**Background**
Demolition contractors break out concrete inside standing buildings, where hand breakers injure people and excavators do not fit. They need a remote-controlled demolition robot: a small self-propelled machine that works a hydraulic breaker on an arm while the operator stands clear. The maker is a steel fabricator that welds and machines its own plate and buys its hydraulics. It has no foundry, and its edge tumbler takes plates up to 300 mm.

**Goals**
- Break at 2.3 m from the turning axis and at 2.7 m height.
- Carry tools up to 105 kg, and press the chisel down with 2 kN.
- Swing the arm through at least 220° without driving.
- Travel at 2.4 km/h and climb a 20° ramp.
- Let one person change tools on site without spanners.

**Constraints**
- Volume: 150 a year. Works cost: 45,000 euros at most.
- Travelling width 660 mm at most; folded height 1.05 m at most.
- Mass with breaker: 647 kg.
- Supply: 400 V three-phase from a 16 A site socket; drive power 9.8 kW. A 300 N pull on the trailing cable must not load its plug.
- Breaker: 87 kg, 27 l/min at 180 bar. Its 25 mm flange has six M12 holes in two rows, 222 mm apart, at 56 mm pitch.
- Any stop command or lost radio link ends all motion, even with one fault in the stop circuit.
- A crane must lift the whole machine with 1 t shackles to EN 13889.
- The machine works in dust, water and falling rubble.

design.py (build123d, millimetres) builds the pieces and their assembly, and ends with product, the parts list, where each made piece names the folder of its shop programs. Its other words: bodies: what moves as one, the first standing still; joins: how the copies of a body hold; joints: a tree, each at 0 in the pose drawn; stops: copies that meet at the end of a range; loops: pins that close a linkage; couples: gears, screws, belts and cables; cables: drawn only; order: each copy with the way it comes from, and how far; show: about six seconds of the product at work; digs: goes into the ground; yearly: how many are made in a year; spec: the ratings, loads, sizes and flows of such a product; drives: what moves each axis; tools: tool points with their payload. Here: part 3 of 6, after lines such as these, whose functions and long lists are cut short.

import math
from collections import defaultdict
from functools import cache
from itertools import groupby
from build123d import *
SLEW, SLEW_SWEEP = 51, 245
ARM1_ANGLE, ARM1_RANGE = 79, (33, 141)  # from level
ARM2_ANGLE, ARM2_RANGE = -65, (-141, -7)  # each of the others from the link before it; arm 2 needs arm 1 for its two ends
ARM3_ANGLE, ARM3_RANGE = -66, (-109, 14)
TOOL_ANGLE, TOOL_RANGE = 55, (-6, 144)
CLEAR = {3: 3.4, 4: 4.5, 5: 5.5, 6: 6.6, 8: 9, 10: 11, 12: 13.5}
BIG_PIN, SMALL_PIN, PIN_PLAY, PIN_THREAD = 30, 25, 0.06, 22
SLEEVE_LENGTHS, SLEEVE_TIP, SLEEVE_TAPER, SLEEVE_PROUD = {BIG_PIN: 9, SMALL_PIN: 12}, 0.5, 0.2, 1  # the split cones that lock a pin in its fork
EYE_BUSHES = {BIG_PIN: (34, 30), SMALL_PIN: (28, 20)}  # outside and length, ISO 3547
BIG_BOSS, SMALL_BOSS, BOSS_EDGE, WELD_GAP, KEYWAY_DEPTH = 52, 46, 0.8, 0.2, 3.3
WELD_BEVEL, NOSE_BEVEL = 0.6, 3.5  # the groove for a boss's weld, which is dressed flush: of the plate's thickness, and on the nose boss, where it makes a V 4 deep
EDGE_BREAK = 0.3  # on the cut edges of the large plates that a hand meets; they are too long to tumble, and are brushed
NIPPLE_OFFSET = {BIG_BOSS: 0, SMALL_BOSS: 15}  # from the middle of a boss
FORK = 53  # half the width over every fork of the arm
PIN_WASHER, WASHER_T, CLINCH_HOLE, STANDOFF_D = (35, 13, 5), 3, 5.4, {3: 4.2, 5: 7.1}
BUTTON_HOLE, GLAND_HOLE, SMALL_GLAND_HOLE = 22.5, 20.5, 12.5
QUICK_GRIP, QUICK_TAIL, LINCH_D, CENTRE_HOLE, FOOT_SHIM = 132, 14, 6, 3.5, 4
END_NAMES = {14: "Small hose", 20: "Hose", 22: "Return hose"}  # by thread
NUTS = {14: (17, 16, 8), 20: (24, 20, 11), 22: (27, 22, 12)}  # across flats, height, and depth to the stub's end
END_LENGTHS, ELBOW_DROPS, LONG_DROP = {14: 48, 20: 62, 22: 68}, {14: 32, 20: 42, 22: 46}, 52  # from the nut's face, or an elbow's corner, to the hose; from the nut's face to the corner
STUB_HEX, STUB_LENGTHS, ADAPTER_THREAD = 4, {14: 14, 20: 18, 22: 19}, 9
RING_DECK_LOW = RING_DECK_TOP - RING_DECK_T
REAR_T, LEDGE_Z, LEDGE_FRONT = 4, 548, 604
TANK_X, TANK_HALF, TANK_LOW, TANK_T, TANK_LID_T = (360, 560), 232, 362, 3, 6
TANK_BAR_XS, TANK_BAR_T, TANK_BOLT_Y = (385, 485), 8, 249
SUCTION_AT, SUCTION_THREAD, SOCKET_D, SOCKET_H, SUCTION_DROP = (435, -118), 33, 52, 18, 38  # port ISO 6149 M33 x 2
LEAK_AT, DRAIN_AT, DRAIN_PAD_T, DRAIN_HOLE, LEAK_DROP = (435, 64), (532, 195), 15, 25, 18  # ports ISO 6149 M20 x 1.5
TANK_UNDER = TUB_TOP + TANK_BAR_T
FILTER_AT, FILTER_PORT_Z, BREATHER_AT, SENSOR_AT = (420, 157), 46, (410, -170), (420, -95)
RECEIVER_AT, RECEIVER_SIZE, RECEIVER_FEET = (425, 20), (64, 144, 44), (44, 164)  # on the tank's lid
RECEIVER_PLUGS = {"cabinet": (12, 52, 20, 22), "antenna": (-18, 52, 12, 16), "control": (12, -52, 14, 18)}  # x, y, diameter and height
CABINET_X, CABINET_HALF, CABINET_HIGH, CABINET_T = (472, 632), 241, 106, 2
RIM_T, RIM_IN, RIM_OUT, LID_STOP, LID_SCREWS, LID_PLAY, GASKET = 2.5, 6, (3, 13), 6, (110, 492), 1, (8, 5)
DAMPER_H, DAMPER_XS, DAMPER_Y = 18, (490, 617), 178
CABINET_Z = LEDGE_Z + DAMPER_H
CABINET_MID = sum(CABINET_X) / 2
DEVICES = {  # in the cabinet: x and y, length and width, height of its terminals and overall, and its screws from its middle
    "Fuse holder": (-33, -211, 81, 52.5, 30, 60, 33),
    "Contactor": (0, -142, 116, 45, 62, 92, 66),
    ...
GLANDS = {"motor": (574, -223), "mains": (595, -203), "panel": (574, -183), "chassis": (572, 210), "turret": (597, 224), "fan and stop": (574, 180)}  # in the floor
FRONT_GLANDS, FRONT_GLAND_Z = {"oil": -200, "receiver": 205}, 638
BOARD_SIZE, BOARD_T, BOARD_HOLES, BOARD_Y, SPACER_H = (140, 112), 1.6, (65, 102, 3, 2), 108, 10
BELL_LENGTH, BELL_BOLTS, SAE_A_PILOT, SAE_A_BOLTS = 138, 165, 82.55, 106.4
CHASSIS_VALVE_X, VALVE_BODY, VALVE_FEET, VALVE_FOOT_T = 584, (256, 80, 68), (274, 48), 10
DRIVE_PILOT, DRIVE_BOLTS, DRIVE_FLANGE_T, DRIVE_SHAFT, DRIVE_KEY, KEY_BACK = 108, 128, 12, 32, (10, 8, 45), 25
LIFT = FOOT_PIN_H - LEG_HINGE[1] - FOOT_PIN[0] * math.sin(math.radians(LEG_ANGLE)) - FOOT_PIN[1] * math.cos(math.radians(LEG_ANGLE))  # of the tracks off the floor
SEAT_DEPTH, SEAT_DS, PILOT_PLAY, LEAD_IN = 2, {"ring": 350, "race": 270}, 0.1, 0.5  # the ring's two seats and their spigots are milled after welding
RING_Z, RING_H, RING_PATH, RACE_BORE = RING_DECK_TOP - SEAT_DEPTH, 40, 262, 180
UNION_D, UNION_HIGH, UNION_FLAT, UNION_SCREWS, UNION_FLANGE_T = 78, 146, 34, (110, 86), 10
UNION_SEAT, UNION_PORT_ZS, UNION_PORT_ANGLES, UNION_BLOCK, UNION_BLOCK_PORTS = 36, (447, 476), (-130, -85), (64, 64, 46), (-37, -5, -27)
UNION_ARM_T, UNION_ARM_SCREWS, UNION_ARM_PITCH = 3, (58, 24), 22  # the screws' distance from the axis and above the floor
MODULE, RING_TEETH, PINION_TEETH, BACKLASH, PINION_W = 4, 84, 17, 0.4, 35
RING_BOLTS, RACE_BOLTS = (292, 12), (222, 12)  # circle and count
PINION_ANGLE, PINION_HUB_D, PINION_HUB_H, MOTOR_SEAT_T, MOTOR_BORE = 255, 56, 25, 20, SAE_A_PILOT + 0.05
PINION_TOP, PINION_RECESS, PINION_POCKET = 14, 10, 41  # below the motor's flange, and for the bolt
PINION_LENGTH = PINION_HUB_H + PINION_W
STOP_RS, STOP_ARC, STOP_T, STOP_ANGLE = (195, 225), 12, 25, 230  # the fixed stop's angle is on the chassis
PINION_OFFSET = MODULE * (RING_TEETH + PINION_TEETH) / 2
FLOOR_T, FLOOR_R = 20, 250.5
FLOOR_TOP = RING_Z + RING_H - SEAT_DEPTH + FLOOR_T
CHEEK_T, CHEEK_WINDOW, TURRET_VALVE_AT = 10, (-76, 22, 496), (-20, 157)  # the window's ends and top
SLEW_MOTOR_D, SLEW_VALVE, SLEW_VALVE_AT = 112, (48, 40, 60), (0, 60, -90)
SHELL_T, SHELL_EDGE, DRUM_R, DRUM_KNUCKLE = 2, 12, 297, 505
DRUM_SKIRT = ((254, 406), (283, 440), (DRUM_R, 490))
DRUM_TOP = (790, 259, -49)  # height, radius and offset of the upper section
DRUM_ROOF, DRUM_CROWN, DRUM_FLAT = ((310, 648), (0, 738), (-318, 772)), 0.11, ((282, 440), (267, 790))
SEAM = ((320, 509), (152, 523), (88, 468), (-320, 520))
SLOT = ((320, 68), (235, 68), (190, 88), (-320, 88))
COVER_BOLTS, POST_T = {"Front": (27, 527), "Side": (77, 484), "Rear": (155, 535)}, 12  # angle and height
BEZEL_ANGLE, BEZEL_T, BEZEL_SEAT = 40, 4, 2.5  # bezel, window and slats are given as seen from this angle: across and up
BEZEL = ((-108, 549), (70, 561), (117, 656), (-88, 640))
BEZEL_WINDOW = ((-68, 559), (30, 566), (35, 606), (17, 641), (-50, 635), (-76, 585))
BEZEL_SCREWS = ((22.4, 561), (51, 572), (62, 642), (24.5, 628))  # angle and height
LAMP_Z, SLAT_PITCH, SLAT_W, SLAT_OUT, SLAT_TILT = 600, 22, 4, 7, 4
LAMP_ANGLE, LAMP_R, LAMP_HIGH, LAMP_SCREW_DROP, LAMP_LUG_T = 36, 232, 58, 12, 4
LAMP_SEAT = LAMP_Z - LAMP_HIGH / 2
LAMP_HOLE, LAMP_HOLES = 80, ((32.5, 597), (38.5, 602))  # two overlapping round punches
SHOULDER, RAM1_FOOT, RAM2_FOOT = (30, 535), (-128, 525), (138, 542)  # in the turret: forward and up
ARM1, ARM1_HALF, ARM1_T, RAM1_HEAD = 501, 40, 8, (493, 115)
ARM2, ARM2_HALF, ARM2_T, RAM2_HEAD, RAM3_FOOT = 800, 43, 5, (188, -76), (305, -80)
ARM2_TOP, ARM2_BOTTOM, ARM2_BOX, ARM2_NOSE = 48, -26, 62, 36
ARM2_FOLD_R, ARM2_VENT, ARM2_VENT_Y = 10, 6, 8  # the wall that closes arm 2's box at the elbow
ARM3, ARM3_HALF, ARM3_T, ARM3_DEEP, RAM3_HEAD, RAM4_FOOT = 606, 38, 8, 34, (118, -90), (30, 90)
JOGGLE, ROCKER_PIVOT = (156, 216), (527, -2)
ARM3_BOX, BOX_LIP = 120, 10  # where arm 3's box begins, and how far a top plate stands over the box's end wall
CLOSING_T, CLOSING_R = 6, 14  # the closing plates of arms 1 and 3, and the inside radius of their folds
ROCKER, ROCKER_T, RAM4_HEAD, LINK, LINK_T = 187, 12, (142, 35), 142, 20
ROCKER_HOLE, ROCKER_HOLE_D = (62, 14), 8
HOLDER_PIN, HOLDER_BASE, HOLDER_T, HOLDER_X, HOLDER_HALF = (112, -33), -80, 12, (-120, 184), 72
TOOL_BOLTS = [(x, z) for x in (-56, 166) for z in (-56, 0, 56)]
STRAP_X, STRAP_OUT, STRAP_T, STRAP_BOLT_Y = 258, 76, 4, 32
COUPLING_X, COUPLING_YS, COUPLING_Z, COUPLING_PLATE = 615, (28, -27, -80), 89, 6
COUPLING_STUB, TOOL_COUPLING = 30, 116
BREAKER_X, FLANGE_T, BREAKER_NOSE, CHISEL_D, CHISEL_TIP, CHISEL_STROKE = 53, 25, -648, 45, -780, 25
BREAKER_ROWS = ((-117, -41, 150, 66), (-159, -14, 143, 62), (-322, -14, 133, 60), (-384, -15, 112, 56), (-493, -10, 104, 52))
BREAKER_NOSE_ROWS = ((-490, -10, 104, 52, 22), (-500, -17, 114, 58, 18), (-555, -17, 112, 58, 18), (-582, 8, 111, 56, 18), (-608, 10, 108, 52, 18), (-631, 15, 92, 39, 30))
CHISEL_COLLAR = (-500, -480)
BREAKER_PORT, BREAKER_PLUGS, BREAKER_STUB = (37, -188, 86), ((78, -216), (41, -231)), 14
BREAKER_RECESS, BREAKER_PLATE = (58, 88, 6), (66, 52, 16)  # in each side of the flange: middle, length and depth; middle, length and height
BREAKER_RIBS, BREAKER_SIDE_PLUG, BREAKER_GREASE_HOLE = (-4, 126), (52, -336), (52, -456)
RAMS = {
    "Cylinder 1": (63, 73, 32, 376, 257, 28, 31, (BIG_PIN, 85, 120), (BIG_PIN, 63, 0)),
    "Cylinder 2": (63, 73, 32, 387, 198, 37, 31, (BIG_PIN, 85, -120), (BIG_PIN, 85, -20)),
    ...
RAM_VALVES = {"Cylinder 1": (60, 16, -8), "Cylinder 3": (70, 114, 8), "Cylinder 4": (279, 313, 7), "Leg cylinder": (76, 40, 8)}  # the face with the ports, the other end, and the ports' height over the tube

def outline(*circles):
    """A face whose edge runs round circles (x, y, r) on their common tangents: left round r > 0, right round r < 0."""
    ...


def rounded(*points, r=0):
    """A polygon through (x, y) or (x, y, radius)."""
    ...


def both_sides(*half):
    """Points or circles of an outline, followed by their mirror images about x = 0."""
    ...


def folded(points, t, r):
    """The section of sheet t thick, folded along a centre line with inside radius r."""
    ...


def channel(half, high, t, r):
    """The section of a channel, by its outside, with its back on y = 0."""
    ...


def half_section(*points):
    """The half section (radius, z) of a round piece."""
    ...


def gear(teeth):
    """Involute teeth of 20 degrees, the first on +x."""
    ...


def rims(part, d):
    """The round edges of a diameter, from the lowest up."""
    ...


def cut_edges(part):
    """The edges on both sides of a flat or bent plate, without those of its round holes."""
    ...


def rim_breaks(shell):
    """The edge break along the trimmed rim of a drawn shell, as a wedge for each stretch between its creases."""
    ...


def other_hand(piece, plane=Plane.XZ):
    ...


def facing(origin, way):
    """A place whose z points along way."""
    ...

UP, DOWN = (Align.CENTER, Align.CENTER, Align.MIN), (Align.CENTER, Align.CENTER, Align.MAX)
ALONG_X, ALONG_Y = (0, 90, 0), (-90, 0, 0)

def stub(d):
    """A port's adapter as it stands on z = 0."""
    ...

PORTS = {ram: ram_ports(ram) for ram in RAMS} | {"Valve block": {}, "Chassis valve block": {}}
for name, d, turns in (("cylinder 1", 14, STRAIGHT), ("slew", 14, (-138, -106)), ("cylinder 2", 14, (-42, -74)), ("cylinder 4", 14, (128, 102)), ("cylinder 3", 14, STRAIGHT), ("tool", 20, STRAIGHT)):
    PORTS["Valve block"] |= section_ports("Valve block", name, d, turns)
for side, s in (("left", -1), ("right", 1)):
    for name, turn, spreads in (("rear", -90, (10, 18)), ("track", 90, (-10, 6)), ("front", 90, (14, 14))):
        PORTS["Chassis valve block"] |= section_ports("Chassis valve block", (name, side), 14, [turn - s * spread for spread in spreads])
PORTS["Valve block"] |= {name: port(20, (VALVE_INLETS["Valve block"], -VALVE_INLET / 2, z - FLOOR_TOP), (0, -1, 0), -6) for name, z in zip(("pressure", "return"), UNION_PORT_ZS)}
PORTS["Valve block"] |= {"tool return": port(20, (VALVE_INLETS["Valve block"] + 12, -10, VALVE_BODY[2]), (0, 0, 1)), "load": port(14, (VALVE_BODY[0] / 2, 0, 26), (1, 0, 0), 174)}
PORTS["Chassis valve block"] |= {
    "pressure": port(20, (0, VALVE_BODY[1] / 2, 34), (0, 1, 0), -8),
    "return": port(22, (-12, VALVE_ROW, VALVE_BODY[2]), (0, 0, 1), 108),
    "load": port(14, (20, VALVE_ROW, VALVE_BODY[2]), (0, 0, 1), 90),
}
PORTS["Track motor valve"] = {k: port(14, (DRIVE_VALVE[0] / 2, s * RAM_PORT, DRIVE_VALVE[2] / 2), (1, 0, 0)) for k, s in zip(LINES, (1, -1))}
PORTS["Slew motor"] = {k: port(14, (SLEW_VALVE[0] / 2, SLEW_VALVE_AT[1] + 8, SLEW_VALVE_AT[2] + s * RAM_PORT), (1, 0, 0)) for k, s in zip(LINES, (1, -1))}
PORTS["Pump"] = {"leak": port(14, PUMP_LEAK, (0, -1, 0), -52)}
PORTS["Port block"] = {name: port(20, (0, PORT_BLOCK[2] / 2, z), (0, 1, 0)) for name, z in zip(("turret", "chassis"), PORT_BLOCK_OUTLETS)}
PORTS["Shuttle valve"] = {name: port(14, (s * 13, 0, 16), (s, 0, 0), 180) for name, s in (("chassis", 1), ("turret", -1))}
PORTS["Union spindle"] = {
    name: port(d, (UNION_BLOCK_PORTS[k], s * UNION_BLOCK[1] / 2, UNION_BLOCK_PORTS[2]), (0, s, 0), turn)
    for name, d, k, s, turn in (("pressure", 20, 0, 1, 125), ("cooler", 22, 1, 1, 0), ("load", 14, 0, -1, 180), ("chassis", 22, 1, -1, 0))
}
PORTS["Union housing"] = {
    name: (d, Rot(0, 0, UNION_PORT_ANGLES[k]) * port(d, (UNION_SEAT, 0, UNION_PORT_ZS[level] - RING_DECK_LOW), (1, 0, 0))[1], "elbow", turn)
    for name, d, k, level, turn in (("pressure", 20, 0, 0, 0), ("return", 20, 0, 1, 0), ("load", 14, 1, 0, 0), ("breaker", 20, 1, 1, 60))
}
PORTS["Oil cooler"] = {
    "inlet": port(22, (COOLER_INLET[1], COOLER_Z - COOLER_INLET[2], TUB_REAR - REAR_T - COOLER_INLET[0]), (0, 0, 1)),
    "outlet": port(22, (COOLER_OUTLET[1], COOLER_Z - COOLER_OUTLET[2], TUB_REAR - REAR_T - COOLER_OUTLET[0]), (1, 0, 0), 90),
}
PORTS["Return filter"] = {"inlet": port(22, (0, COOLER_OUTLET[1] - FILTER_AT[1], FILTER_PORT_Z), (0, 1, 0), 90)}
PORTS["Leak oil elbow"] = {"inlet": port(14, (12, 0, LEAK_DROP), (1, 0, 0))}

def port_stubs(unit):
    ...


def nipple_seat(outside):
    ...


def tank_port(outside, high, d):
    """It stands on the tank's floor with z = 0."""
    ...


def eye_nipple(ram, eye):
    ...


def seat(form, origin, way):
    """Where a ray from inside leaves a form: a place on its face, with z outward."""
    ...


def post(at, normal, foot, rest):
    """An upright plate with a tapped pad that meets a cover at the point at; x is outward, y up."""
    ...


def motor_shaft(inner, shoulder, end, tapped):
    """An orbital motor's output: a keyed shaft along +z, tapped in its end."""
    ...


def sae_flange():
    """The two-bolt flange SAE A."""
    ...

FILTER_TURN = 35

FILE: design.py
@cache
def make_reset_button():
    with BuildPart() as button:
        revolve(half_section((0, -44), (11, -44), (11, 0), (14.5, 0), (14.5, 8), (12, 11), (11, 9), (0, 9)), Axis.Z)
    return button.part


@cache
def make_main_switch():
    """A cam switch in its own housing, whose neck comes through the plate from z = 0."""
    with BuildPart() as switch:
        with BuildSketch():
            RectangleRounded(44, 42, 5)
        extrude(amount=-70)
        Cylinder(11, REAR_T + 8, align=UP)
    return switch.part


@cache
def make_switch_handle():
    with BuildPart() as handle:
        with BuildSketch():
            RectangleRounded(42, 42, 5)
        extrude(amount=5)
        Cylinder(16, 13, align=UP)
        Box(36, 9, 26, align=UP)
        Cylinder(11, 10, align=UP, mode=Mode.SUBTRACT)
    return handle.part


@cache
def make_antenna():
    with BuildPart() as antenna:
        revolve(half_section((0, -12), (8, -12), (8, 0), (26, 0), (26, 6), (20, 14), (0, 16)), Axis.Z)
    return antenna.part


@cache
def make_mains_inlet():
    """IEC 60309, 16 A, five poles; it hangs from its hanger's face at z = 0."""
    with BuildPart() as inlet:
        revolve(half_section((0, 0), (24, 0), (30, -30), (33, -70), (28, -70), (28, -106), (25, -106), (25, -72), (0, -72)), Axis.Z)
        with Locations((0, 0, -72)), PolarLocations(13.25, 5):
            Cylinder(2.5, 28, align=DOWN)
        Hole(4, 20)
    return inlet.part


@cache
def make_device(name):
    """A boxed electrical unit with a terminal step at each end, on a screw foot."""
    _, _, long, wide, step, high, screw = DEVICES[name]
    with BuildPart() as device:
        Box(2 * screw + 12, wide, 3, align=UP)
        Box(long, wide, step, align=UP)
        Box(0.6 * long, wide, high, align=UP)
        with Locations((0, 0, high)), GridLocations(2 * screw, 0, 2, 1):
            CounterBoreHole(CLEAR[4] / 2, 4.5, high - 3, high)
    return device.part


@cache
def make_radio_receiver():
    """In its own sealed box, with its three plugs on top."""
    with BuildPart() as receiver:
        with BuildSketch():
            RectangleRounded(*(pitch + 20 for pitch in RECEIVER_FEET), 6)
            with GridLocations(*RECEIVER_FEET, 2, 2):
                Circle(CLEAR[6] / 2, mode=Mode.SUBTRACT)
        extrude(amount=CABINET_T)
        with BuildSketch():
            RectangleRounded(*RECEIVER_SIZE[:2], 6)
        extrude(amount=RECEIVER_SIZE[2])
        for x, y, d, high in RECEIVER_PLUGS.values():
            with Locations((x, y, RECEIVER_SIZE[2])):
                Cylinder(d / 2, high, align=UP)
    return receiver.part


# ================================================================ tank and cabinet
TANK_MID, TANK_LONG = sum(TANK_X) / 2, TANK_X[1] - TANK_X[0]


@cache
def make_tank_floor():
    with BuildPart() as floor:
        with BuildSketch():
            RectangleRounded(TANK_LONG + 10, 2 * TANK_BOLT_Y + 24, 8)
            with Locations(*((x - TANK_MID, s * TANK_BOLT_Y) for x in TANK_BAR_XS for s in (1, -1))):
                Circle(CLEAR[8] / 2, mode=Mode.SUBTRACT)
            for (x, y), d in ((SUCTION_AT, SUCTION_THREAD + 3), (LEAK_AT, DRAIN_HOLE), (DRAIN_AT, DRAIN_HOLE)):
                with Locations((x - TANK_MID, y)):
                    Circle(d / 2, mode=Mode.SUBTRACT)
        extrude(amount=TANK_UNDER - TANK_LOW)
    return floor.part


@cache
def make_drain_pad():
    return tank_port(44, DRAIN_PAD_T, 20)


@cache
def make_tank_wall():
    x, y = TANK_LONG / 2 - TANK_T / 2, TANK_HALF - TANK_T / 2
    with BuildPart() as wall:
        extrude(folded([(x, TANK_T / 2 - y), (x, y), (-x - TANK_T / 2, y)], TANK_T, 4), LEDGE_Z - TANK_LID_T - TANK_LOW)
    return wall.part


@cache
def make_tank_lid():
    on_lid = lambda x, y: (x - TANK_MID, y)
    with BuildPart() as lid:
        with BuildSketch():
            RectangleRounded(TANK_LONG + 8, 2 * TANK_HALF + 8, 8)
            with Locations(on_lid(*FILTER_AT)):
                Circle(32.5, mode=Mode.SUBTRACT)
                with PolarLocations(48, 2, FILTER_TURN):
                    Circle(3, mode=Mode.SUBTRACT)
            with Locations(on_lid(*BREATHER_AT), on_lid(*SENSOR_AT)):
                Circle(10, mode=Mode.SUBTRACT)
            with Locations(*(on_lid(DAMPER_XS[0], s * DAMPER_Y) for s in (1, -1))):
                Circle(3, mode=Mode.SUBTRACT)
            with Locations(on_lid(*RECEIVER_AT)), GridLocations(*RECEIVER_FEET, 2, 2):
                Circle(3, mode=Mode.SUBTRACT)
        extrude(amount=-TANK_LID_T)
    return lid.part


CABINET_WIDE = (CABINET_X[1] - CABINET_X[0]) / 2


def device_screws(name):
    x, y, *_, screw = DEVICES[name]
    return [Pos(x + s * screw, y) for s in (1, -1)]


@cache
def make_cabinet():
    """Floor, front and back; two ends and the rim are welded on all round."""
    with BuildPart() as box:
        extrude(Plane.XZ * channel(CABINET_WIDE, CABINET_HIGH, CABINET_T, 2), CABINET_HALF, both=True)
        with BuildSketch():
            with Locations(*((x - CABINET_MID, s * DAMPER_Y) for x in DAMPER_XS for s in (1, -1))):
                Circle(CLEAR[6] / 2)
            with Locations(*(at for name in DEVICES for at in device_screws(name))):
                Circle(CLINCH_HOLE / 2)
            with Locations((0, BOARD_Y)), GridLocations(*BOARD_HOLES):
                Circle(STANDOFF_D[3] / 2)
            with Locations(*((x - CABINET_MID, y) for x, y in GLANDS.values())):
                Circle(GLAND_HOLE / 2)
        extrude(amount=CABINET_T, mode=Mode.SUBTRACT)
        for y, d in zip(FRONT_GLANDS.values(), (SMALL_GLAND_HOLE, GLAND_HOLE)):
            with Locations(facing((-CABINET_WIDE, y, FRONT_GLAND_Z - CABINET_Z), (-1, 0, 0))):
                Hole(d / 2, CABINET_T)
    return box.part


@cache
def make_cabinet_end():
    half = CABINET_WIDE - CABINET_T
    with BuildPart() as end:
        extrude(rounded(*both_sides((half, CABINET_T, 2), (half, CABINET_HIGH))), CABINET_T / 2, both=True)
    return end.part


def cabinet_opening(grown):
    return rounded(*both_sides(*((CABINET_WIDE - RIM_IN + grown, s * (CABINET_HALF - 9 + grown)) for s in (-1, 1))), r=3 + grown)


@cache
def make_cabinet_rim():
    """The gasket's seat; the lid's screws stand outside it."""
    with BuildPart() as rim:
        with BuildSketch():
            RectangleRounded(2 * (CABINET_WIDE + RIM_OUT[0]), 2 * (CABINET_HALF + RIM_OUT[1]), 10)
            add(cabinet_opening(0), mode=Mode.SUBTRACT)
            with GridLocations(*LID_SCREWS, 2, 2):
                Circle(STANDOFF_D[5] / 2, mode=Mode.SUBTRACT)
        extrude(amount=RIM_T)
    return rim.part


@cache
def make_cabinet_lid():
    with BuildPart() as lid:
        extrude(Plane.XZ * channel(CABINET_WIDE + RIM_OUT[0] + LID_PLAY + CABINET_T, -20, CABINET_T, 2), CABINET_HALF + RIM_OUT[1] - 2, both=True)
        with GridLocations(*LID_SCREWS, 2, 2):
            Hole(CLEAR[5] / 2, CABINET_T)
    return lid.part


@cache
def make_lid_gasket():
    """Foam 5 thick, which the lid squeezes to 3.5 when it meets its stops."""
    with BuildPart() as gasket:
        extrude(cabinet_opening(GASKET[0]) - cabinet_opening(0), GASKET[1], dir=(0, 0, -1))
    return gasket.part


@cache
def make_driver_board():
    with BuildPart() as board:
        with BuildSketch():
            Rectangle(*BOARD_SIZE)
            with GridLocations(*BOARD_HOLES):
                Circle(1.6, mode=Mode.SUBTRACT)
        extrude(amount=BOARD_T)
    return board.part


# ================================================================ slew ring and turret
@cache
def make_slew_ring():
    r, high = RING_PATH / 2, RING_H - 4
    with BuildPart() as ring:
        extrude(gear(RING_TEETH), high, dir=(0, 0, 1))
        revolve(half_section((0, 0), (r, 0), (r, 13), (r + 4, 20), (r, 27), (r, high), (0, high)), Axis.Z, mode=Mode.SUBTRACT)
        with Locations((0, 0, high)), PolarLocations(RING_BOLTS[0] / 2, RING_BOLTS[1], 15):
            CounterBoreHole(CLEAR[12] / 2, 10, 13)
    return ring.part


@cache
def make_slew_race():
    r = RING_PATH / 2 - 0.05
    with BuildPart() as race:
        revolve(half_section((RACE_BORE / 2, 4), (r, 4), (r, 13), (r + 4, 20), (r, 27), (r, RING_H), (RACE_BORE / 2, RING_H)), Axis.Z)
        with Locations((0, 0, RING_H)), PolarLocations(RACE_BOLTS[0] / 2, RACE_BOLTS[1], 15):
            Hole(6, 26)
    return race.part


@cache
def make_union_spindle():
    """The fixed part of the rotary union, with its ports; the flange bears on z = 0."""
    with BuildPart() as spindle:
        with BuildSketch():
            RectangleRounded(*(pitch + 22 for pitch in UNION_SCREWS), 11)
            with GridLocations(*UNION_SCREWS, 2, 2):
                Circle(CLEAR[8] / 2, mode=Mode.SUBTRACT)
        extrude(amount=-UNION_FLANGE_T)
        revolve(half_section((0, 0), (UNION_D / 2 + 1, 0), (UNION_D / 2 + 1, 12), (24, 12), (24, UNION_HIGH - 16), (0, UNION_HIGH - 16)), Axis.Z)
        with Locations((sum(UNION_BLOCK_PORTS[:2]) / 2, 0)):
            Box(*UNION_BLOCK, align=DOWN)
        add(port_stubs("Union spindle"))
    return spindle.part


UNION_ARM_SEATS = [facing((UNION_FLAT, s * UNION_ARM_PITCH / 2, FLOOR_TOP + UNION_ARM_SCREWS[1] - RING_DECK_LOW), (1, 0, 0)) for s in (1, -1)]


@cache
def make_union_housing():
    """Turns with the turret; its top holds the slip ring."""
    with BuildPart() as housing:
        revolve(half_section((24.05, 12.1), (UNION_D / 2, 12.1), (UNION_D / 2, UNION_HIGH), (0, UNION_HIGH), (0, UNION_HIGH - 15.9), (24.05, UNION_HIGH - 15.9)), Axis.Z)
        with Locations((UNION_FLAT, 0, FLOOR_TOP - RING_DECK_LOW - 2)):
            Box(UNION_D, UNION_D, UNION_HIGH, align=(Align.MIN, Align.CENTER, Align.MIN), mode=Mode.SUBTRACT)
        with Locations(*UNION_ARM_SEATS):
            Hole(3, 9)
        for d, seat, *_ in PORTS["Union housing"].values():  # its adapters go in when it has passed through the deck
            with Locations(seat):
                Cylinder(0.59 * NUTS[d][0], UNION_D / 2 - UNION_SEAT, align=UP, mode=Mode.SUBTRACT)
                Hole(d / 2, ADAPTER_THREAD + 1)
    return housing.part


@cache
def make_union_arm():
    """Takes the union's housing round with the turret; z = 0 is the turret's floor."""
    (out, up), t, x = UNION_ARM_SCREWS, UNION_ARM_T, UNION_FLAT + UNION_ARM_T / 2
    with BuildPart() as arm:
        extrude(Plane.XZ * folded([(out + 10, t / 2), (x, t / 2), (x, up + 10)], t, t), UNION_ARM_PITCH / 2 + 9, both=True)
        for s in (1, -1):
            with Locations((out, s * UNION_ARM_PITCH / 2, t), facing((UNION_FLAT + t, s * UNION_ARM_PITCH / 2, up), (1, 0, 0))):
                Hole(CLEAR[6] / 2, t)
    return arm.part


@cache
def make_slew_stop():
    with BuildPart() as stop:
        revolve(half_section((STOP_RS[0], 0), (STOP_RS[1], 0), (STOP_RS[1], STOP_T), (STOP_RS[0], STOP_T)).rotate(Axis.Z, -STOP_ARC / 2), Axis.Z, STOP_ARC)
    return stop.part


@cache
def make_slew_motor_seat():
    with BuildPart() as plate:
        with BuildSketch():
            add(outline((SAE_A_BOLTS / 2, 0, 22), (0, 0, 56), (-SAE_A_BOLTS / 2, 0, 22), (0, 0, 56)))
            Circle(MOTOR_BORE / 2, mode=Mode.SUBTRACT)
            with GridLocations(SAE_A_BOLTS, 0, 2, 1):
                Circle(6, mode=Mode.SUBTRACT)
        extrude(amount=MOTOR_SEAT_T)
        chamfer(rims(plate, MOTOR_BORE)[-1], LEAD_IN)
    return plate.part


@cache
def make_slew_pinion():
    with BuildPart() as pinion:
        Cylinder(PINION_HUB_D / 2, PINION_HUB_H, align=UP)
        extrude(Pos(0, 0, PINION_HUB_H) * gear(PINION_TEETH), PINION_W, dir=(0, 0, 1))
        with Locations((0, 0, PINION_LENGTH)):
            CounterBoreHole(DRIVE_SHAFT / 2, PINION_POCKET / 2, PINION_RECESS)
        Box(DRIVE_SHAFT / 2 + KEYWAY_DEPTH, DRIVE_KEY[0], 2 * PINION_LENGTH, align=(Align.MIN, Align.CENTER, Align.CENTER), mode=Mode.SUBTRACT)
    return pinion.part


@cache
def make_slew_motor():
    """An orbital motor with tapered roller bearings, a spring-applied brake and crossover valves; the flange bears on z = 0 and the shaft points to +z."""
    r = SLEW_MOTOR_D / 2
    with BuildPart() as motor:
        extrude(sae_flange(), -14)
        revolve(half_section((0, 6), (SAE_A_PILOT / 2, 6), (SAE_A_PILOT / 2, 0), (41, 0), (41, -40), (r, -52), (r, -150), (r - 3, -150), (r - 3, -160), (r, -160), (r, -215), (0, -215)), Axis.Z)
        with Locations(SLEW_VALVE_AT):
            Box(*SLEW_VALVE)
        add(port_stubs("Slew motor"))
        with Locations((0, 0, -14)), GridLocations(SAE_A_BOLTS, 0, 2, 1):
            Cylinder(CLEAR[12] / 2, 14, align=UP, mode=Mode.SUBTRACT)
            Cylinder(11, 210, align=DOWN, mode=Mode.SUBTRACT)  # a flute for each screw
        with Locations((0, 0, 6)):
            Hole(DRIVE_SHAFT / 2 + 5.05, 40)
    return motor.part


@cache
def make_slew_motor_shaft():
    return motor_shaft(-34, PINION_TOP, PINION_TOP + PINION_LENGTH - PINION_RECESS - 0.5, 8)


@cache
def make_turret_floor(brushed=True):
    """Its spigot enters the race, and the pinion's bore is measured from that; z = 0 is the top."""
    with BuildPart() as floor:
        with BuildSketch():
            Circle(FLOOR_R)
            Circle(UNION_D / 2 + 3, mode=Mode.SUBTRACT)
            with Locations((UNION_ARM_SCREWS[0], 0)), GridLocations(0, UNION_ARM_PITCH, 1, 2):
                Circle(3, mode=Mode.SUBTRACT)
            with PolarLocations(RACE_BOLTS[0] / 2, RACE_BOLTS[1], 15):
                Circle(CLEAR[12] / 2, mode=Mode.SUBTRACT)
            with PolarLocations(PINION_OFFSET, 1, PINION_ANGLE):
                Circle(MOTOR_BORE / 2, mode=Mode.SUBTRACT)
            with Locations(TURRET_VALVE_AT), GridLocations(*VALVE_FEET, 2, 2):
                Circle(4, mode=Mode.SUBTRACT)
        extrude(amount=-FLOOR_T)
        with BuildSketch(Plane.XY.offset(-FLOOR_T)):
            Circle(SEAT_DS["race"] / 2)
            Circle((RACE_BORE - PILOT_PLAY) / 2, mode=Mode.SUBTRACT)
        extrude(amount=SEAT_DEPTH, mode=Mode.SUBTRACT)
        chamfer(rims(floor, RACE_BORE - PILOT_PLAY)[0], LEAD_IN)
        if brushed:
            chamfer(rims(floor, 2 * FLOOR_R), EDGE_BREAK)
    return floor.part


@cache
def make_turret_cheek(brushed=True):
    x0, x1, top = CHEEK_WINDOW
    with BuildPart() as cheek:
        with BuildSketch():
            add(outline((-208, FLOOR_TOP, 0), (120, FLOOR_TOP, 0), (*RAM2_FOOT, 34), (*SHOULDER, 40), (-52, 628, -70), (*RAM1_FOOT, 36)))
            with Locations(SHOULDER, RAM1_FOOT, RAM2_FOOT):
                Circle(BIG_PIN / 2, mode=Mode.SUBTRACT)
            with Locations(((x0 + x1) / 2, FLOOR_TOP)):  # for the hoses of the rotary union
                RectangleRounded(x1 - x0, 2 * (top - FLOOR_TOP), 18, mode=Mode.SUBTRACT)
        extrude(amount=CHEEK_T / 2, both=True)
        if brushed:
            chamfer(cut_edges(cheek), EDGE_BREAK)
    return cheek.part


@cache
def drum(inset):
    """The left half of the turret's outside, or with inset the room in it."""
    top_z, top_r, top_x = DRUM_TOP
    (y0, z0), (y1, z1) = DRUM_FLAT
    with BuildPart() as form:
        for z, r, x in ((DRUM_KNUCKLE, DRUM_R, 0), (top_z, top_r, top_x)):
            with BuildSketch(Plane.XY.offset(z)):
                with Locations((x, 0)):
                    Circle(r - inset)
        loft(ruled=True)
        with BuildSketch(Plane.XZ.offset(20)):
            with BuildLine():
                roof = ThreePointArc(*((x, z - inset) for x, z in DRUM_ROOF))
                Polyline(roof @ 1, ((roof @ 1).X, 300), ((roof @ 0).X, 300), roof @ 0)
            make_face()
        extrude(amount=340, dir=(0, 1, -DRUM_CROWN), mode=Mode.INTERSECT)
        fillet([e for e in form.edges() if e.bounding_box().min.Z > 620 and e.bounding_box().size.Y > 100], SHELL_EDGE - inset)
        with BuildSketch(Plane.XZ):
            with BuildLine():
                (r0, low), (r1, mid), (r2, high) = DRUM_SKIRT
                bulge = ThreePointArc((r0 - 1.7 * inset, low), (r1 - 1.2 * inset, mid), (r2 - inset, high))
                Polyline(bulge @ 1, (DRUM_R - inset, DRUM_KNUCKLE), (0, DRUM_KNUCKLE), (0, low), bulge @ 0)
            make_face()
        revolve(axis=Axis.Z)
        extrude(Plane.YZ * rounded((20, 300), (y0 - inset, 300), (y0 - inset, z0), (y1 - inset, z1), (20, z1)), 400, both=True, mode=Mode.INTERSECT)
    return form.part


def drum_seat(angle, z):
    return seat(drum(0), (0, 0, z), (math.cos(math.radians(angle)), math.sin(math.radians(angle)), 0))


def cover_seat(name):
    return drum_seat(*COVER_BOLTS[name])


def turret_shell(upper):
    """The shell above or below the seam, cut back to the arm's slot."""
    seam = [(x, z + (0.5 if upper else -0.5)) for x, z in SEAM]
    edge = 800 if upper else 300
    with BuildPart() as shell:
        add(drum(0))
        add(drum(SHELL_T), mode=Mode.SUBTRACT)
        extrude(Plane.XZ * rounded(*seam, (SEAM[-1][0], edge), (SEAM[0][0], edge)), 320, both=True, mode=Mode.INTERSECT)
        extrude(rounded(*SLOT, (SLOT[-1][0], 320), (SLOT[0][0], 320)), 800, mode=Mode.INTERSECT)
    return shell.part


@cache
def make_turret_cover_left(brushed=True):
    with BuildPart() as cover:
        add(turret_shell(True))
        with Locations(*(drum_seat(*at) for at in LAMP_HOLES)):
            Cylinder(LAMP_HOLE / 2, 30, mode=Mode.SUBTRACT)
        with Locations(*map(cover_seat, COVER_BOLTS)):
            Cylinder(CLEAR[8] / 2, 4 * SHELL_T, mode=Mode.SUBTRACT)
        with Locations(*(drum_seat(*at) for at in BEZEL_SCREWS)):
            Cylinder(CLEAR[5] / 2, 4 * SHELL_T, mode=Mode.SUBTRACT)
        if brushed:
            add(rim_breaks(cover), mode=Mode.SUBTRACT)
    return cover.part


@cache
def make_turret_cover_right(brushed=True):
    return other_hand(make_turret_cover_left(brushed))


@cache
def make_turret_skirt_left(brushed=True):
    with BuildPart() as skirt:
        add(turret_shell(False))
        if brushed:
            add(rim_breaks(skirt), mode=Mode.SUBTRACT)
    return skirt.part


@cache
def make_turret_skirt_right(brushed=True):
    return other_hand(make_turret_skirt_left(brushed))

@cache
def make_lamp_grille_left():
    """A bezel with three slats in front of the work light."""
    view = Plane(Rot(0, 0, BEZEL_ANGLE) * Plane.YZ.location)
    with BuildPart(mode=Mode.PRIVATE) as slats:
        with BuildSketch(view):
            with Locations(Pos(0, LAMP_Z) * Rot(0, 0, SLAT_TILT)), GridLocations(0, SLAT_PITCH, 1, 3):
                Rectangle(260, SLAT_W)
        extrude(amount=320)
        add(drum(-SLAT_OUT), mode=Mode.INTERSECT)
    with BuildPart() as grille:
        add(drum(-BEZEL_T))
        extrude(view * rounded(*BEZEL_WINDOW, r=8), 320, dir=view.z_dir, mode=Mode.SUBTRACT)
        add(slats.part)
        extrude(view * rounded(*BEZEL, r=5), 320, dir=view.z_dir, mode=Mode.INTERSECT)
        add(drum(-0.05), mode=Mode.SUBTRACT)
        with Locations(*(drum_seat(*at).offset(BEZEL_SEAT) for at in BEZEL_SCREWS)):
            Cylinder(CLEAR[5] / 2, 4 * BEZEL_T, mode=Mode.SUBTRACT)
            Cylinder(5.25, BEZEL_T, align=UP, mode=Mode.SUBTRACT)
    return grille.part


@cache
def make_lamp_grille_right():
    return other_hand(make_lamp_grille_left())


def post_plane(name):
    """The upright plane of a cover's post, x outward through its bolt."""
    pad = cover_seat(name)
    out = Vector(pad.z_dir.X, pad.z_dir.Y).normalized()
    return Plane(Vector(pad.origin.X, pad.origin.Y) - out * Vector(pad.origin.X, pad.origin.Y).dot(out), x_dir=out, z_dir=out.cross(Vector(0, 0, 1)))


def cover_post(name):
    plane, pad = post_plane(name), cover_seat(name).offset(-SHELL_T - 0.1)
    at, normal = plane.to_local_coords(pad.origin), (pad.z_dir.dot(plane.x_dir), pad.z_dir.Z)
    return post((at.X, at.Y), normal, [(214, FLOOR_TOP), (242, FLOOR_TOP), (at.X - 6, at.Y - 40)], [(at.X - 32, at.Y + 10)])


@cache
def make_front_post():
    return cover_post("Front")


@cache
def make_side_post():
    return cover_post("Side")


@cache
def make_rear_post():
    return cover_post("Rear")


@cache
def make_lamp_post():
    with BuildPart() as part:
        Box(32, LAMP_SEAT - FLOOR_TOP, POST_T, align=(Align.CENTER, Align.MAX, Align.CENTER))
        with Locations((0, -LAMP_SCREW_DROP)):
            Hole(4)
    return part.part


@cache
def make_work_light():
    """A finned LED lamp that shines along +x and has a lug under it."""
    with BuildPart() as lamp:
        with BuildSketch(Plane.YZ.offset(-12)):
            with Locations((0, LAMP_HIGH / 2)):
                RectangleRounded(76, LAMP_HIGH, 14)
        extrude(amount=26)
        with Locations((-20, 0, LAMP_HIGH / 2)), GridLocations(0, 10, 1, 6):
            Box(18, 3, 46)
        with Locations((0, (POST_T + LAMP_LUG_T) / 2, -LAMP_SCREW_DROP)):
            Box(22, LAMP_LUG_T, 2 * LAMP_SCREW_DROP)
            Cylinder(CLEAR[8] / 2, LAMP_LUG_T, rotation=ALONG_Y, mode=Mode.SUBTRACT)
    return lamp.part


# ================================================================ arm; plates lie in x and y, pins along z
def weld_bevel(boss_d, t):
    """The groove round a boss in plate t thick, down from z = 0."""
    r, deep = boss_d / 2 + WELD_GAP, WELD_BEVEL * t
    return Solid.revolve(half_section((0, 0), (r + deep, 0), (r, -deep), (0, -deep)), 360, Axis.Z)


@cache
def make_arm_1_side_right(brushed=True):
    with BuildPart() as side:
        with BuildSketch():
            add(outline((0, 0, 38), (95, -144, -120), (432, -42, -30), (ARM1, 0, 38), (*RAM1_HEAD, 31), (405, 117, -45)))
            with Locations((0, 0), (ARM1, 0)):
                Circle(BIG_BOSS / 2 + WELD_GAP, mode=Mode.SUBTRACT)
            with Locations(RAM1_HEAD):
                Circle(BIG_PIN / 2, mode=Mode.SUBTRACT)
            with Locations((STRAP_X, STRAP_BOLT_Y)):
                Circle(4, mode=Mode.SUBTRACT)
        extrude(amount=ARM1_T / 2, both=True)
        with Locations((0, 0, ARM1_T / 2), (ARM1, 0, ARM1_T / 2)):
            add(weld_bevel(BIG_BOSS, ARM1_T), mode=Mode.SUBTRACT)
        if brushed:
            chamfer(cut_edges(side), EDGE_BREAK)
    return side.part


@cache
def make_arm_1_side_left(brushed=True):
    return other_hand(make_arm_1_side_right(brushed), Plane.XY)


def at_boss(x, start, toward, t=CLOSING_T):
    """The end of a plate's centre line that runs from start toward a point, until the plate meets the big boss at x."""
    along, boss_at = (Vector(toward) - Vector(start)).normalized(), Vector(x, 0) - Vector(start)
    beside = max(abs(along.cross(boss_at).Z) - t / 2, 0)
    end = Vector(start) + along * (boss_at.dot(along) - math.sqrt((BIG_BOSS / 2)**2 - beside**2))
    return end.X, end.Y


# Centre lines of arm 1's closing plates, from boss to boss; cylinder 2 folds in before the front one, and the back one is folded down to the head's boss
FRONT_LINE, BACK_LINE = ((27, -10), (472, 14)), ((30, 23), (462, 60))
ARM1_FRONT = (at_boss(0, *FRONT_LINE[::-1]), at_boss(ARM1, *FRONT_LINE))
ARM1_BACK = (at_boss(0, *BACK_LINE[::-1]), BACK_LINE[1], at_boss(ARM1, BACK_LINE[1], (ARM1, 0)))


def closing_plate(line):
    """Its first stretch lies along x."""
    stretch = Plane(line[0], x_dir=Vector(line[1]) - Vector(line[0]), z_dir=(0, 0, 1))
    with BuildPart() as plate:
        extrude(stretch.to_local_coords(folded(line, CLOSING_T, CLOSING_R)), ARM1_HALF - ARM1_T, both=True)
    return plate.part


@cache
def make_arm_1_front():
    return closing_plate(ARM1_FRONT)


@cache
def make_arm_1_back():
    return closing_plate(ARM1_BACK)


@cache
def make_hose_strap():
    with BuildPart() as strap:
        extrude(Plane.YZ * folded([(-14, ARM1_HALF), (-14, STRAP_OUT), (78, STRAP_OUT), (78, ARM1_HALF + 2), (48, ARM1_HALF + 2)], STRAP_T, 5), 9, both=True)
        with Locations((0, STRAP_BOLT_Y, STRAP_OUT + STRAP_T / 2)):
            Hole(CLEAR[8] / 2, STRAP_T)
    return strap.part


@cache
def make_arm_2_side_right(brushed=True):
    with BuildPart() as side:
        with BuildSketch():
            add(outline((ARM2_BOX, ARM2_BOTTOM, 0), (ARM2 - 70, ARM2_BOTTOM - 60, -60), (ARM2, 0, ARM2_NOSE), (560, ARM2_TOP - 200, 200), (ARM2_BOX, ARM2_TOP, 0)))
            with Locations((ARM2, 0)):
                Circle(BIG_BOSS / 2 + WELD_GAP, mode=Mode.SUBTRACT)
        extrude(amount=ARM2_T / 2, both=True)
        with Locations((ARM2, 0, ARM2_T / 2)):
            add(weld_bevel(BIG_BOSS, ARM2_T), mode=Mode.SUBTRACT)
        if brushed:
            chamfer(cut_edges(side), EDGE_BREAK)
    return side.part


@cache
def make_arm_2_side_left(brushed=True):
    return other_hand(make_arm_2_side_right(brushed), Plane.XY)


@cache
def make_arm_2_top(brushed=True):
    """Its end lies on the nose boss."""
    y = ARM2_TOP - ARM2_T / 2
    with BuildPart() as top:
        extrude(folded([(ARM2_BOX - BOX_LIP, y), (566, y), (ARM2, (BIG_BOSS + ARM2_T) / 2)], ARM2_T, 8), ARM2_HALF - ARM2_T, both=True)
        if brushed:
            chamfer(cut_edges(top), EDGE_BREAK)
    return top.part


@cache
def make_arm_2_bottom():
    """Closes the box underneath as far as the nose boss, and toward the elbow, where it has a vent."""
    x, y = ARM2_BOX + ARM2_T / 2, ARM2_BOTTOM + ARM2_T / 2
    with BuildPart() as bottom:
        extrude(folded([(x, ARM2_TOP - ARM2_T), (x, y), at_boss(ARM2, (x, y), (ARM2, y), ARM2_T)], ARM2_T, ARM2_FOLD_R), ARM2_HALF - ARM2_T, both=True)
        with Locations((x, ARM2_VENT_Y)):
            Cylinder(ARM2_VENT / 2, 2 * ARM2_T, rotation=ALONG_X, mode=Mode.SUBTRACT)
    return bottom.part


@cache
def make_arm_2_cheek(brushed=True):
    with BuildPart() as cheek:
        with BuildSketch():
            add(outline((0, -3, 48), (121, -72, -27), (*RAM2_HEAD, 33), (243, -130, -32), (*RAM3_FOOT, 32), (394, 8, 14)))
            with Locations((0, 0), RAM2_HEAD, RAM3_FOOT):
                Circle(BIG_PIN / 2, mode=Mode.SUBTRACT)
            add(outline((259, -44, 11), (221, -40, 11)), mode=Mode.SUBTRACT)
        extrude(amount=CHEEK_T / 2, both=True)
        if brushed:
            chamfer(cut_edges(cheek), EDGE_BREAK)
    return cheek.part


@cache
def make_coupling_bracket_right():
    with BuildPart() as bracket:
        extrude(Pos(0, 0, ARM2_HALF) * folded([(0, -104), (0, 62), (138, 62)], COUPLING_PLATE, 9), COUPLING_Z + 22 - ARM2_HALF, dir=(0, 0, 1))
        with Locations(*((0, y, COUPLING_Z) for y in COUPLING_YS)):
            Cylinder(GLAND_HOLE / 2, 2 * COUPLING_PLATE, rotation=ALONG_X, mode=Mode.SUBTRACT)
    return bracket.part


@cache
def make_coupling_bracket_left():
    return other_hand(make_coupling_bracket_right(), Plane.XY)


@cache
def make_quick_coupling(d, length, plugged=False):
    """A flat-face coupling whose bulkhead thread M20 points to -z; a plug has a stub for its hose."""
    with BuildPart() as coupling:
        with BuildSketch():
            RegularPolygon(13.5, 6, major_radius=False)
        extrude(amount=14)
        revolve(half_section((0, -COUPLING_STUB), (10, -COUPLING_STUB), (10, 14), (d / 2 - 2, 16), (d / 2 - 2, 0.4 * length), (d / 2, 0.42 * length), (d / 2, 0.7 * length), (d / 2 - 3, 0.72 * length), (d / 2 - 3, length), (0, length)), Axis.Z)
        if plugged:
            add(stub(20).moved(Pos(0, 0, length)))
    return coupling.part


@cache
def make_arm_3_side_right(brushed=True):
    """Wide round arm 2 and joggled in to the box; its outer face is z > 0."""
    with BuildPart() as side:
        with BuildSketch(mode=Mode.PRIVATE) as edge:
            add(outline((0, 0, 33), (30, -88, -48), (*RAM3_HEAD, 32), (262, -ARM3_DEEP - 110, -110), (ARM3, 0, ARM3_DEEP), (152, ARM3_DEEP + 80, -80), (*RAM4_FOOT, 33), (9, 119, 14), (-66, 84, -56)))
            with Locations((0, 0), RAM3_HEAD, RAM4_FOOT):
                Circle(BIG_PIN / 2, mode=Mode.SUBTRACT)
            with Locations(ROCKER_PIVOT, (ARM3, 0)):
                Circle(SMALL_BOSS / 2 + WELD_GAP, mode=Mode.SUBTRACT)
        wide, narrow = FORK - ARM3_T / 2, ARM3_HALF - ARM3_T / 2
        stock = extrude(Plane.XZ * folded([(-60, wide), (JOGGLE[0], wide), (JOGGLE[1], narrow), (ARM3 + 60, narrow)], ARM3_T, 18), 160, both=True, mode=Mode.PRIVATE)
        cut = stock & extrude(edge.sketch, 2 * FORK, mode=Mode.PRIVATE)
        for face in cut.faces().filter_by(lambda f: f.normal_at().Z > 0.9):
            stretch = thicken(face, -ARM3_T, mode=Mode.PRIVATE)
            if brushed and face.geom_type == GeomType.PLANE:  # the break leaves out the two short bends
                stretch = stretch.chamfer(EDGE_BREAK, None, [e for e in cut_edges(stretch) if e.bounding_box().size.X > 0.01])
            add(stretch)
        with Locations((*ROCKER_PIVOT, ARM3_HALF), (ARM3, 0, ARM3_HALF)):
            add(weld_bevel(SMALL_BOSS, ARM3_T), mode=Mode.SUBTRACT)
    return side.part


@cache
def make_arm_3_side_left(brushed=True):
    return other_hand(make_arm_3_side_right(brushed), Plane.XY)


def arm_3_plan():
    """The room between arm 3's sides, seen from its back."""
    narrow, wide = ARM3_HALF - ARM3_T, FORK - ARM3_T
    edge = [(ARM3_BOX - BOX_LIP, wide - 0.5), (JOGGLE[0] - 2, wide - 0.5), (JOGGLE[1] - 3, narrow), (ARM3 - 14, narrow)]
    return rounded(*edge, *((x, -y) for x, y in reversed(edge)))


@cache
def make_arm_3_top(brushed=True):
    with BuildPart() as top:
        extrude(arm_3_plan(), CLOSING_T / 2, both=True)
        with Locations((ROCKER_PIVOT[0], NIPPLE_OFFSET[SMALL_BOSS])):  # for the grease gun
            Hole(8)
        if brushed:
            chamfer(cut_edges(top), EDGE_BREAK)
    return top.part


@cache
def make_arm_3_bottom():
    """Closes the box underneath and toward arm 2, and ties both bends of the sides' joggle."""
    x, y = ARM3_BOX + CLOSING_T / 2, CLOSING_T / 2 - ARM3_DEEP
    with BuildPart() as bottom:
        extrude(folded([(x, ARM3_DEEP - CLOSING_T), (x, y), (ARM3, y)], CLOSING_T, CLOSING_R), FORK, both=True)
        extrude(Plane.XZ * arm_3_plan(), 2 * ARM3_DEEP, both=True, mode=Mode.INTERSECT)
    return bottom.part


@cache
def make_rocker():
    with BuildPart() as rocker:
        with BuildSketch():
            add(outline((0, 0, 29), (102, -84, -84), (ROCKER, 0, 30), (119, -16, 87)))
            with Locations((0, 0), RAM4_HEAD, (ROCKER, 0)):
                Circle(SMALL_PIN / 2, mode=Mode.SUBTRACT)
            with Locations(ROCKER_HOLE):
                Circle(ROCKER_HOLE_D / 2, mode=Mode.SUBTRACT)
        extrude(amount=ROCKER_T / 2, both=True)
    return rocker.part


@cache
def make_link_web():
    with BuildPart() as web:
        with BuildSketch():
            add(outline((0, 0, 29), (LINK / 2, -197, -180), (LINK, 0, 29), (LINK / 2, 197, -180)))
            with Locations((0, 0), (LINK, 0)):
                Circle(SMALL_BOSS / 2 + WELD_GAP, mode=Mode.SUBTRACT)
        extrude(amount=LINK_T / 2, both=True)
    return web.part


@cache
def make_holder_lug():
    with BuildPart() as lug:
        with BuildSketch():
            add(outline((-37, HOLDER_BASE, 0), (151, HOLDER_BASE, 0), (*HOLDER_PIN, 31), (74, 48, -51), (0, 0, 29)))
            with Locations((0, 0), HOLDER_PIN):
                Circle(SMALL_PIN / 2, mode=Mode.SUBTRACT)
        extrude(amount=ROCKER_T / 2, both=True)
    return lug.part


@cache
def make_holder_plate(brushed=True):
    (x0, x1), half = HOLDER_X, HOLDER_HALF
    with BuildPart() as plate:
        with BuildSketch():
            add(rounded((x0, -half), (x1, -half), (x1, half), (x0, half), r=12))
            with Locations(*TOOL_BOLTS):
                Circle(CLEAR[12] / 2, mode=Mode.SUBTRACT)
            with Locations((x0 + 24, 0)):
                SlotOverall(70, 22, rotation=90, mode=Mode.SUBTRACT)
        extrude(amount=-HOLDER_T)
        if brushed:
            chamfer(cut_edges(plate), EDGE_BREAK)
    return plate.part


def breaker_section(z, x0, x1, half, r):
    return Plane.XY.offset(z) * rounded((x0, -half), (x1, -half), (x1, half), (x0, half), r=r)


def chisel_collar(play):
    """The section of the chisel's head, with two flats against turning."""
    with BuildSketch(mode=Mode.PRIVATE) as collar:
        Circle(CHISEL_D / 2 + 5 + play)
        Rectangle(CHISEL_D + 1 + 2 * play, 2 * CHISEL_D, mode=Mode.INTERSECT)
    return collar.sketch


@cache
def make_breaker():
    """The one-piece body, hanging from the holder's pivot with z up."""
    top = HOLDER_BASE - HOLDER_T
    port_x, port_z, port_y = BREAKER_PORT
    with BuildPart() as body:
        extrude(breaker_section(top, -71, 180, HOLDER_HALF, 14), -FLANGE_T)
        loft([breaker_section(*row, 34) for row in BREAKER_ROWS], ruled=True)
        loft([breaker_section(*row) for row in BREAKER_NOSE_ROWS], ruled=True)
        with Locations((BREAKER_X, 0, BREAKER_NOSE)):
            Cone(28, 36, 20, align=UP)
        with Locations(facing((20, 0, -234), (-1, 0, 0))):  # accumulator and its bolted cover
            Cone(66, 80, 52, align=UP)
            with Locations((0, 0, 52)):
                Cylinder(80, 14, align=UP)
                Cylinder(77, 34, align=UP)
                with Locations((0, 0, 18)), PolarLocations(69, 10):
                    Cylinder(11.5, 16, align=UP, mode=Mode.SUBTRACT)
                    Cylinder(7, 18, align=UP)
        extrude(Plane.XZ * rounded((0, -290), (0, -330), (-62, -322, 8), (-62, -290)), 14, both=True)  # shields the accumulator from below
        for x in BREAKER_RIBS:
            extrude(Plane.YZ.offset(x) * rounded(*both_sides((40, -150), (HOLDER_HALF + 4, top - FLANGE_T, 6), (HOLDER_HALF + 4, top - 2))), 7, both=True)
        extrude(Plane.XZ * rounded((-8, port_z), (43, -291), (120, -199), (102, port_z), r=12), port_y + 15, both=True)
        with Locations(*(facing((x, s * (port_y + 15), z), (0, s, 0)) for x, z in BREAKER_PLUGS for s in (1, -1))):
            Hole(10, 16)
        with Locations(*((port_x, s * port_y, port_z) for s in (1, -1))):
            Cylinder(10, BREAKER_STUB, align=UP)
        for s in (1, -1):
            with Locations((BREAKER_RECESS[0], s * HOLDER_HALF, top - FLANGE_T)):
                Box(BREAKER_RECESS[1], 2 * BREAKER_RECESS[2], 2 * (FLANGE_T - 5), mode=Mode.SUBTRACT)
            with Locations((BREAKER_PLATE[0], s * (HOLDER_HALF - BREAKER_RECESS[2]), top - FLANGE_T + 2)):
                Box(BREAKER_PLATE[1], 2, BREAKER_PLATE[2], align=UP)
            with Locations(facing((BREAKER_SIDE_PLUG[0], s * 54, BREAKER_SIDE_PLUG[1]), (0, s, 0))):
                Cylinder(17, 10, align=UP, mode=Mode.SUBTRACT)
                Cylinder(12, 5, align=UP)
                with Locations((0, 0, 5)):
                    Hole(5, 6)
            with Locations(facing((BREAKER_GREASE_HOLE[0], s * 56, BREAKER_GREASE_HOLE[1]), (0, s, 0))):
                Hole(6, 10)
        with Locations(*(facing((2, s * 58, -517), (0, s, 0)) for s in (1, -1))):  # ends of the chisel's retainer
            Hole(8, 6)
        with Locations(*((x, y, top) for x, y in TOOL_BOLTS)):
            Hole(CLEAR[12] / 2, FLANGE_T)
        low, high = CHISEL_COLLAR
        extrude(Pos(BREAKER_X, 0, high) * chisel_collar(0.2), low - high - CHISEL_STROKE, mode=Mode.SUBTRACT)
        with Locations(facing((BREAKER_X, 0, BREAKER_NOSE), (0, 0, -1))):
            Hole(CHISEL_D / 2 + 0.1, high - BREAKER_NOSE)
    return body.part


@cache
def make_chisel():
    r, (low, high) = CHISEL_D / 2, CHISEL_COLLAR
    with BuildPart() as chisel:
        revolve(half_section((0, low), (r, low), (r, CHISEL_TIP + 45), (3, CHISEL_TIP), (0, CHISEL_TIP)), Axis.Z)
        extrude(Pos(0, 0, high) * chisel_collar(0), low - high)
    return chisel.part


# ================================================================ where each copy sits, what it is joined to, and how it goes in
# Every screw without a lock nut goes in with thread-locking compound, which also seals those in the tank's lid
places, bodies, joins, order, joints, loops, couples, drives, stops = defaultdict(list), defaultdict(list, frame=[]), [], [], [], [], [], [], []
tips = {}  # where each hose leaves its end
X, Y, Z = Vector(1, 0, 0), Vector(0, 1, 0), Vector(0, 0, 1)
FLIP, UPRIGHT, ACROSS = Rot(180, 0, 0), Rot(90, 0, 0), Plane.YZ.location
WORLD, STANCE = Location(), Pos(0, 0, LIFT)
TURRET = Rot(0, 0, 180 + SLEW)
ARM_PLANE = TURRET * UPRIGHT
AT_ARM1 = ARM_PLANE * Pos(SHOULDER) * Rot(0, 0, ARM1_ANGLE)
AT_ARM2 = AT_ARM1 * Pos(ARM1, 0) * Rot(0, 0, ARM2_ANGLE)
AT_ARM3 = AT_ARM2 * Pos(ARM2, 0) * Rot(0, 0, ARM3_ANGLE)
AT_TOOL = AT_ARM3 * Pos(ARM3, 0) * Rot(0, 0, TOOL_ANGLE)


def point(at, *local):
    return tuple((at * Pos(*local)).position)


def way(at, local):
    return tuple((at * Pos(local)).position - at.position)


def aimed(frame, start, end):
    """The place at start whose x points to end, in the plane of frame."""
    return Plane(start, x_dir=Vector(end) - Vector(start), z_dir=way(frame, Z)).location


def copy(piece, body, at):
    places[piece].append(STANCE * at)
    bodies[body].append(name := f"{piece}-{len(places[piece])}")
    return name


def put(steps, copies, *moves):
    """One step of the assembly; the moves lead from the copies' place outward."""
    step = {"put": [copies] if isinstance(copies, str) else list(copies)}
    if len(moves) == 1:
        step.update({"from": tuple(Vector(moves[0]).normalized()), "travel": Vector(moves[0]).length})
    elif moves:
        step["path"] = [tuple(move) for move in moves]
    steps.append(step)
    return copies


def fit(steps, piece, body, at, *moves, weld=(), press=()):
    """Places a copy and puts it in by moves in its own coordinates."""
    name = put(steps, copy(piece, body, at), *(way(at, Vector(move)) for move in moves))
    joins.extend([[name, other, "weld"] for other in weld] + [[name, other, "press"] for other in press])
    return name


def screws(steps, piece, body, seats, travel=45, *later):
    return put(steps, [copy(piece, body, at) for at in seats], way(seats[0], Z * travel), *later)


def weld_nuts(steps, d, plate, seats):
    for at in seats:
        fit(steps, f"Weld nut M{d}", "frame", at, Z * 20, weld=[plate])


def trimmed(steps, piece, body, at):
    steps.append({"put": [copy(piece, body, at)], "in_place": "wound"})  # pushed on to the edge bit by bit


def group(steps, name, inner, *moves):
    steps.append({"group": name, "steps": inner})
    put(steps, "@" + name, *moves)


def hinge(name, on, moves, at, **more):
    joints.append({"name": name, "type": "hinge", "on": on, "moves": moves, "at": point(STANCE * at, 0, 0), "axis": way(at, Z), **more})


def swing(limits, pose):
    return [limit - pose for limit in limits]


def locked(steps, body, pin_copy, fork, at, half, d):
    """At each end of a pin, a bolt and a hardened washer press a split cone in between pin and fork; fork names its plates toward +z and -z."""
    for end, plate in zip((at, at * FLIP), fork):
        face = end * Pos(0, 0, half + SLEEVE_PROUD)
        fit(steps, f"Pin sleeve {d}", body, face, Z * 20, press=[pin_copy, plate])
        fit(steps, "Pin washer", body, face, Z * 20)
        fit(steps, "Hex bolt M12x25", body, face * Pos(0, 0, PIN_WASHER[2]), Z * 28)


def pinned(steps, piece, body, fork, at, half, first=(0, 0, 125), *later):
    """A pin that is locked in its fork, so that only the greased bushes turn on it."""
    locked(steps, body, fit(steps, piece, body, at, first, *later), fork, at, half, BIG_PIN if piece in ("Arm pin", "Short arm pin") else SMALL_PIN)


def quick_pinned(steps, body, at, shim=0):
    at = at * Pos(0, 0, shim / 2)
    fit(steps, "Quick pin", body, at, Z * -170)
    if shim:
        fit(steps, "Shim washer", body, at * Pos(0, 0, QUICK_GRIP / 2 - shim), Z * 30)
    hole = at * Pos(0, 0, QUICK_GRIP / 2 + LINCH_D / 2 + 0.5)
    fit(steps, "Linch pin", body, hole, X * 60)
    steps.append({"put": [copy("Linch ring", body, hole)], "in_place": "opened"})  # comes on its pin, and snaps over


def bushed(steps, piece, body, at, length, holder):
    """Two bushes and a grease nipple in the boss that sits at at."""
    for end in (at, at * FLIP):
        fit(steps, piece, body, end * Pos(0, 0, length / 2), Z * 40, press=[holder])
    fit(steps, "Grease nipple", body, at * nipple_seat(BIG_BOSS if piece == "Arm bush" else SMALL_BOSS), Z * 15)


def hose_end(steps, name, body, at, d=20, shape="end", *later):
    """A hose's end on the stub that ends at at; the hose comes with it."""
    nut, drop = at * Pos(0, 0, -NUTS[d][2]), LONG_DROP if shape == "long elbow" else ELBOW_DROPS[d]
    put(steps, copy(f"{END_NAMES[d]} {shape}", body, nut), way(nut, Z * (NUTS[d][2] + 2)), *later)
    tips[name] = body, nut * (Pos(0, 0, END_LENGTHS[d]) if shape == "end" else facing((END_LENGTHS[d], 0, drop), X))


def connect(steps, unit, body, at, *later, name=None, only=None):
    """The hose ends on those of a unit's ports that are still open, the long elbows last."""
    for key in only or sorted((key for key in PORTS[unit] if (name or unit, key) not in tips), key=lambda key: PORTS[unit][key][2] == "long elbow"):
        d, seat, shape, turn = PORTS[unit][key]
        hose_end(steps, (name or unit, key), body, at * seat * Pos(0, 0, STUB_LENGTHS[d]) * Rot(0, 0, turn), d, shape, *later)


def cylinder(ram, name, on, lever, frame, foot, head):
    """A cylinder between two pins, with two bushes and a nipple in each eye: its copies, the place of each eye, and its joints."""
    closed, stroke = RAMS[ram][3:5]
    at, length = aimed(frame, foot, head), math.dist(foot, head)
    tube, rod, ends, inner = f"{name} tube", f"{name} rod", (at, at * Pos(length, 0)), []
    pair = put(inner, [copy(f"{ram} tube", tube, ends[0]), copy(f"{ram} rod", rod, ends[1])])
    if ram in RAM_VALVES:
        connect(inner, ram, tube, at, name=name)
    for holder, body, end, eye in zip(pair, (tube, rod), ends, RAMS[ram][7:]):
        pin_d, wide, _ = eye
        for face in (end, end * FLIP):
            fit(inner, f"Eye bush {pin_d}", body, face * Pos(0, 0, wide / 2 - EYE_BUSHES[pin_d][1]), Z * 40, press=[holder])
        fit(inner, "Grease nipple", body, end * eye_nipple(ram, eye), Z * 15)
    order.append({"group": name, "steps": inner})
    hinge(f"{name} foot", on, tube, at)
    joints.append({"name": name, "type": "slide", "on": tube, "moves": rod, "at": point(STANCE, *foot), "axis": way(at, X), "range": [closed - length, closed + stroke - length]})
    loops.append({"between": [rod, lever], "at": point(STANCE, *head), "axis": way(at, Z)})
    return pair, *ends
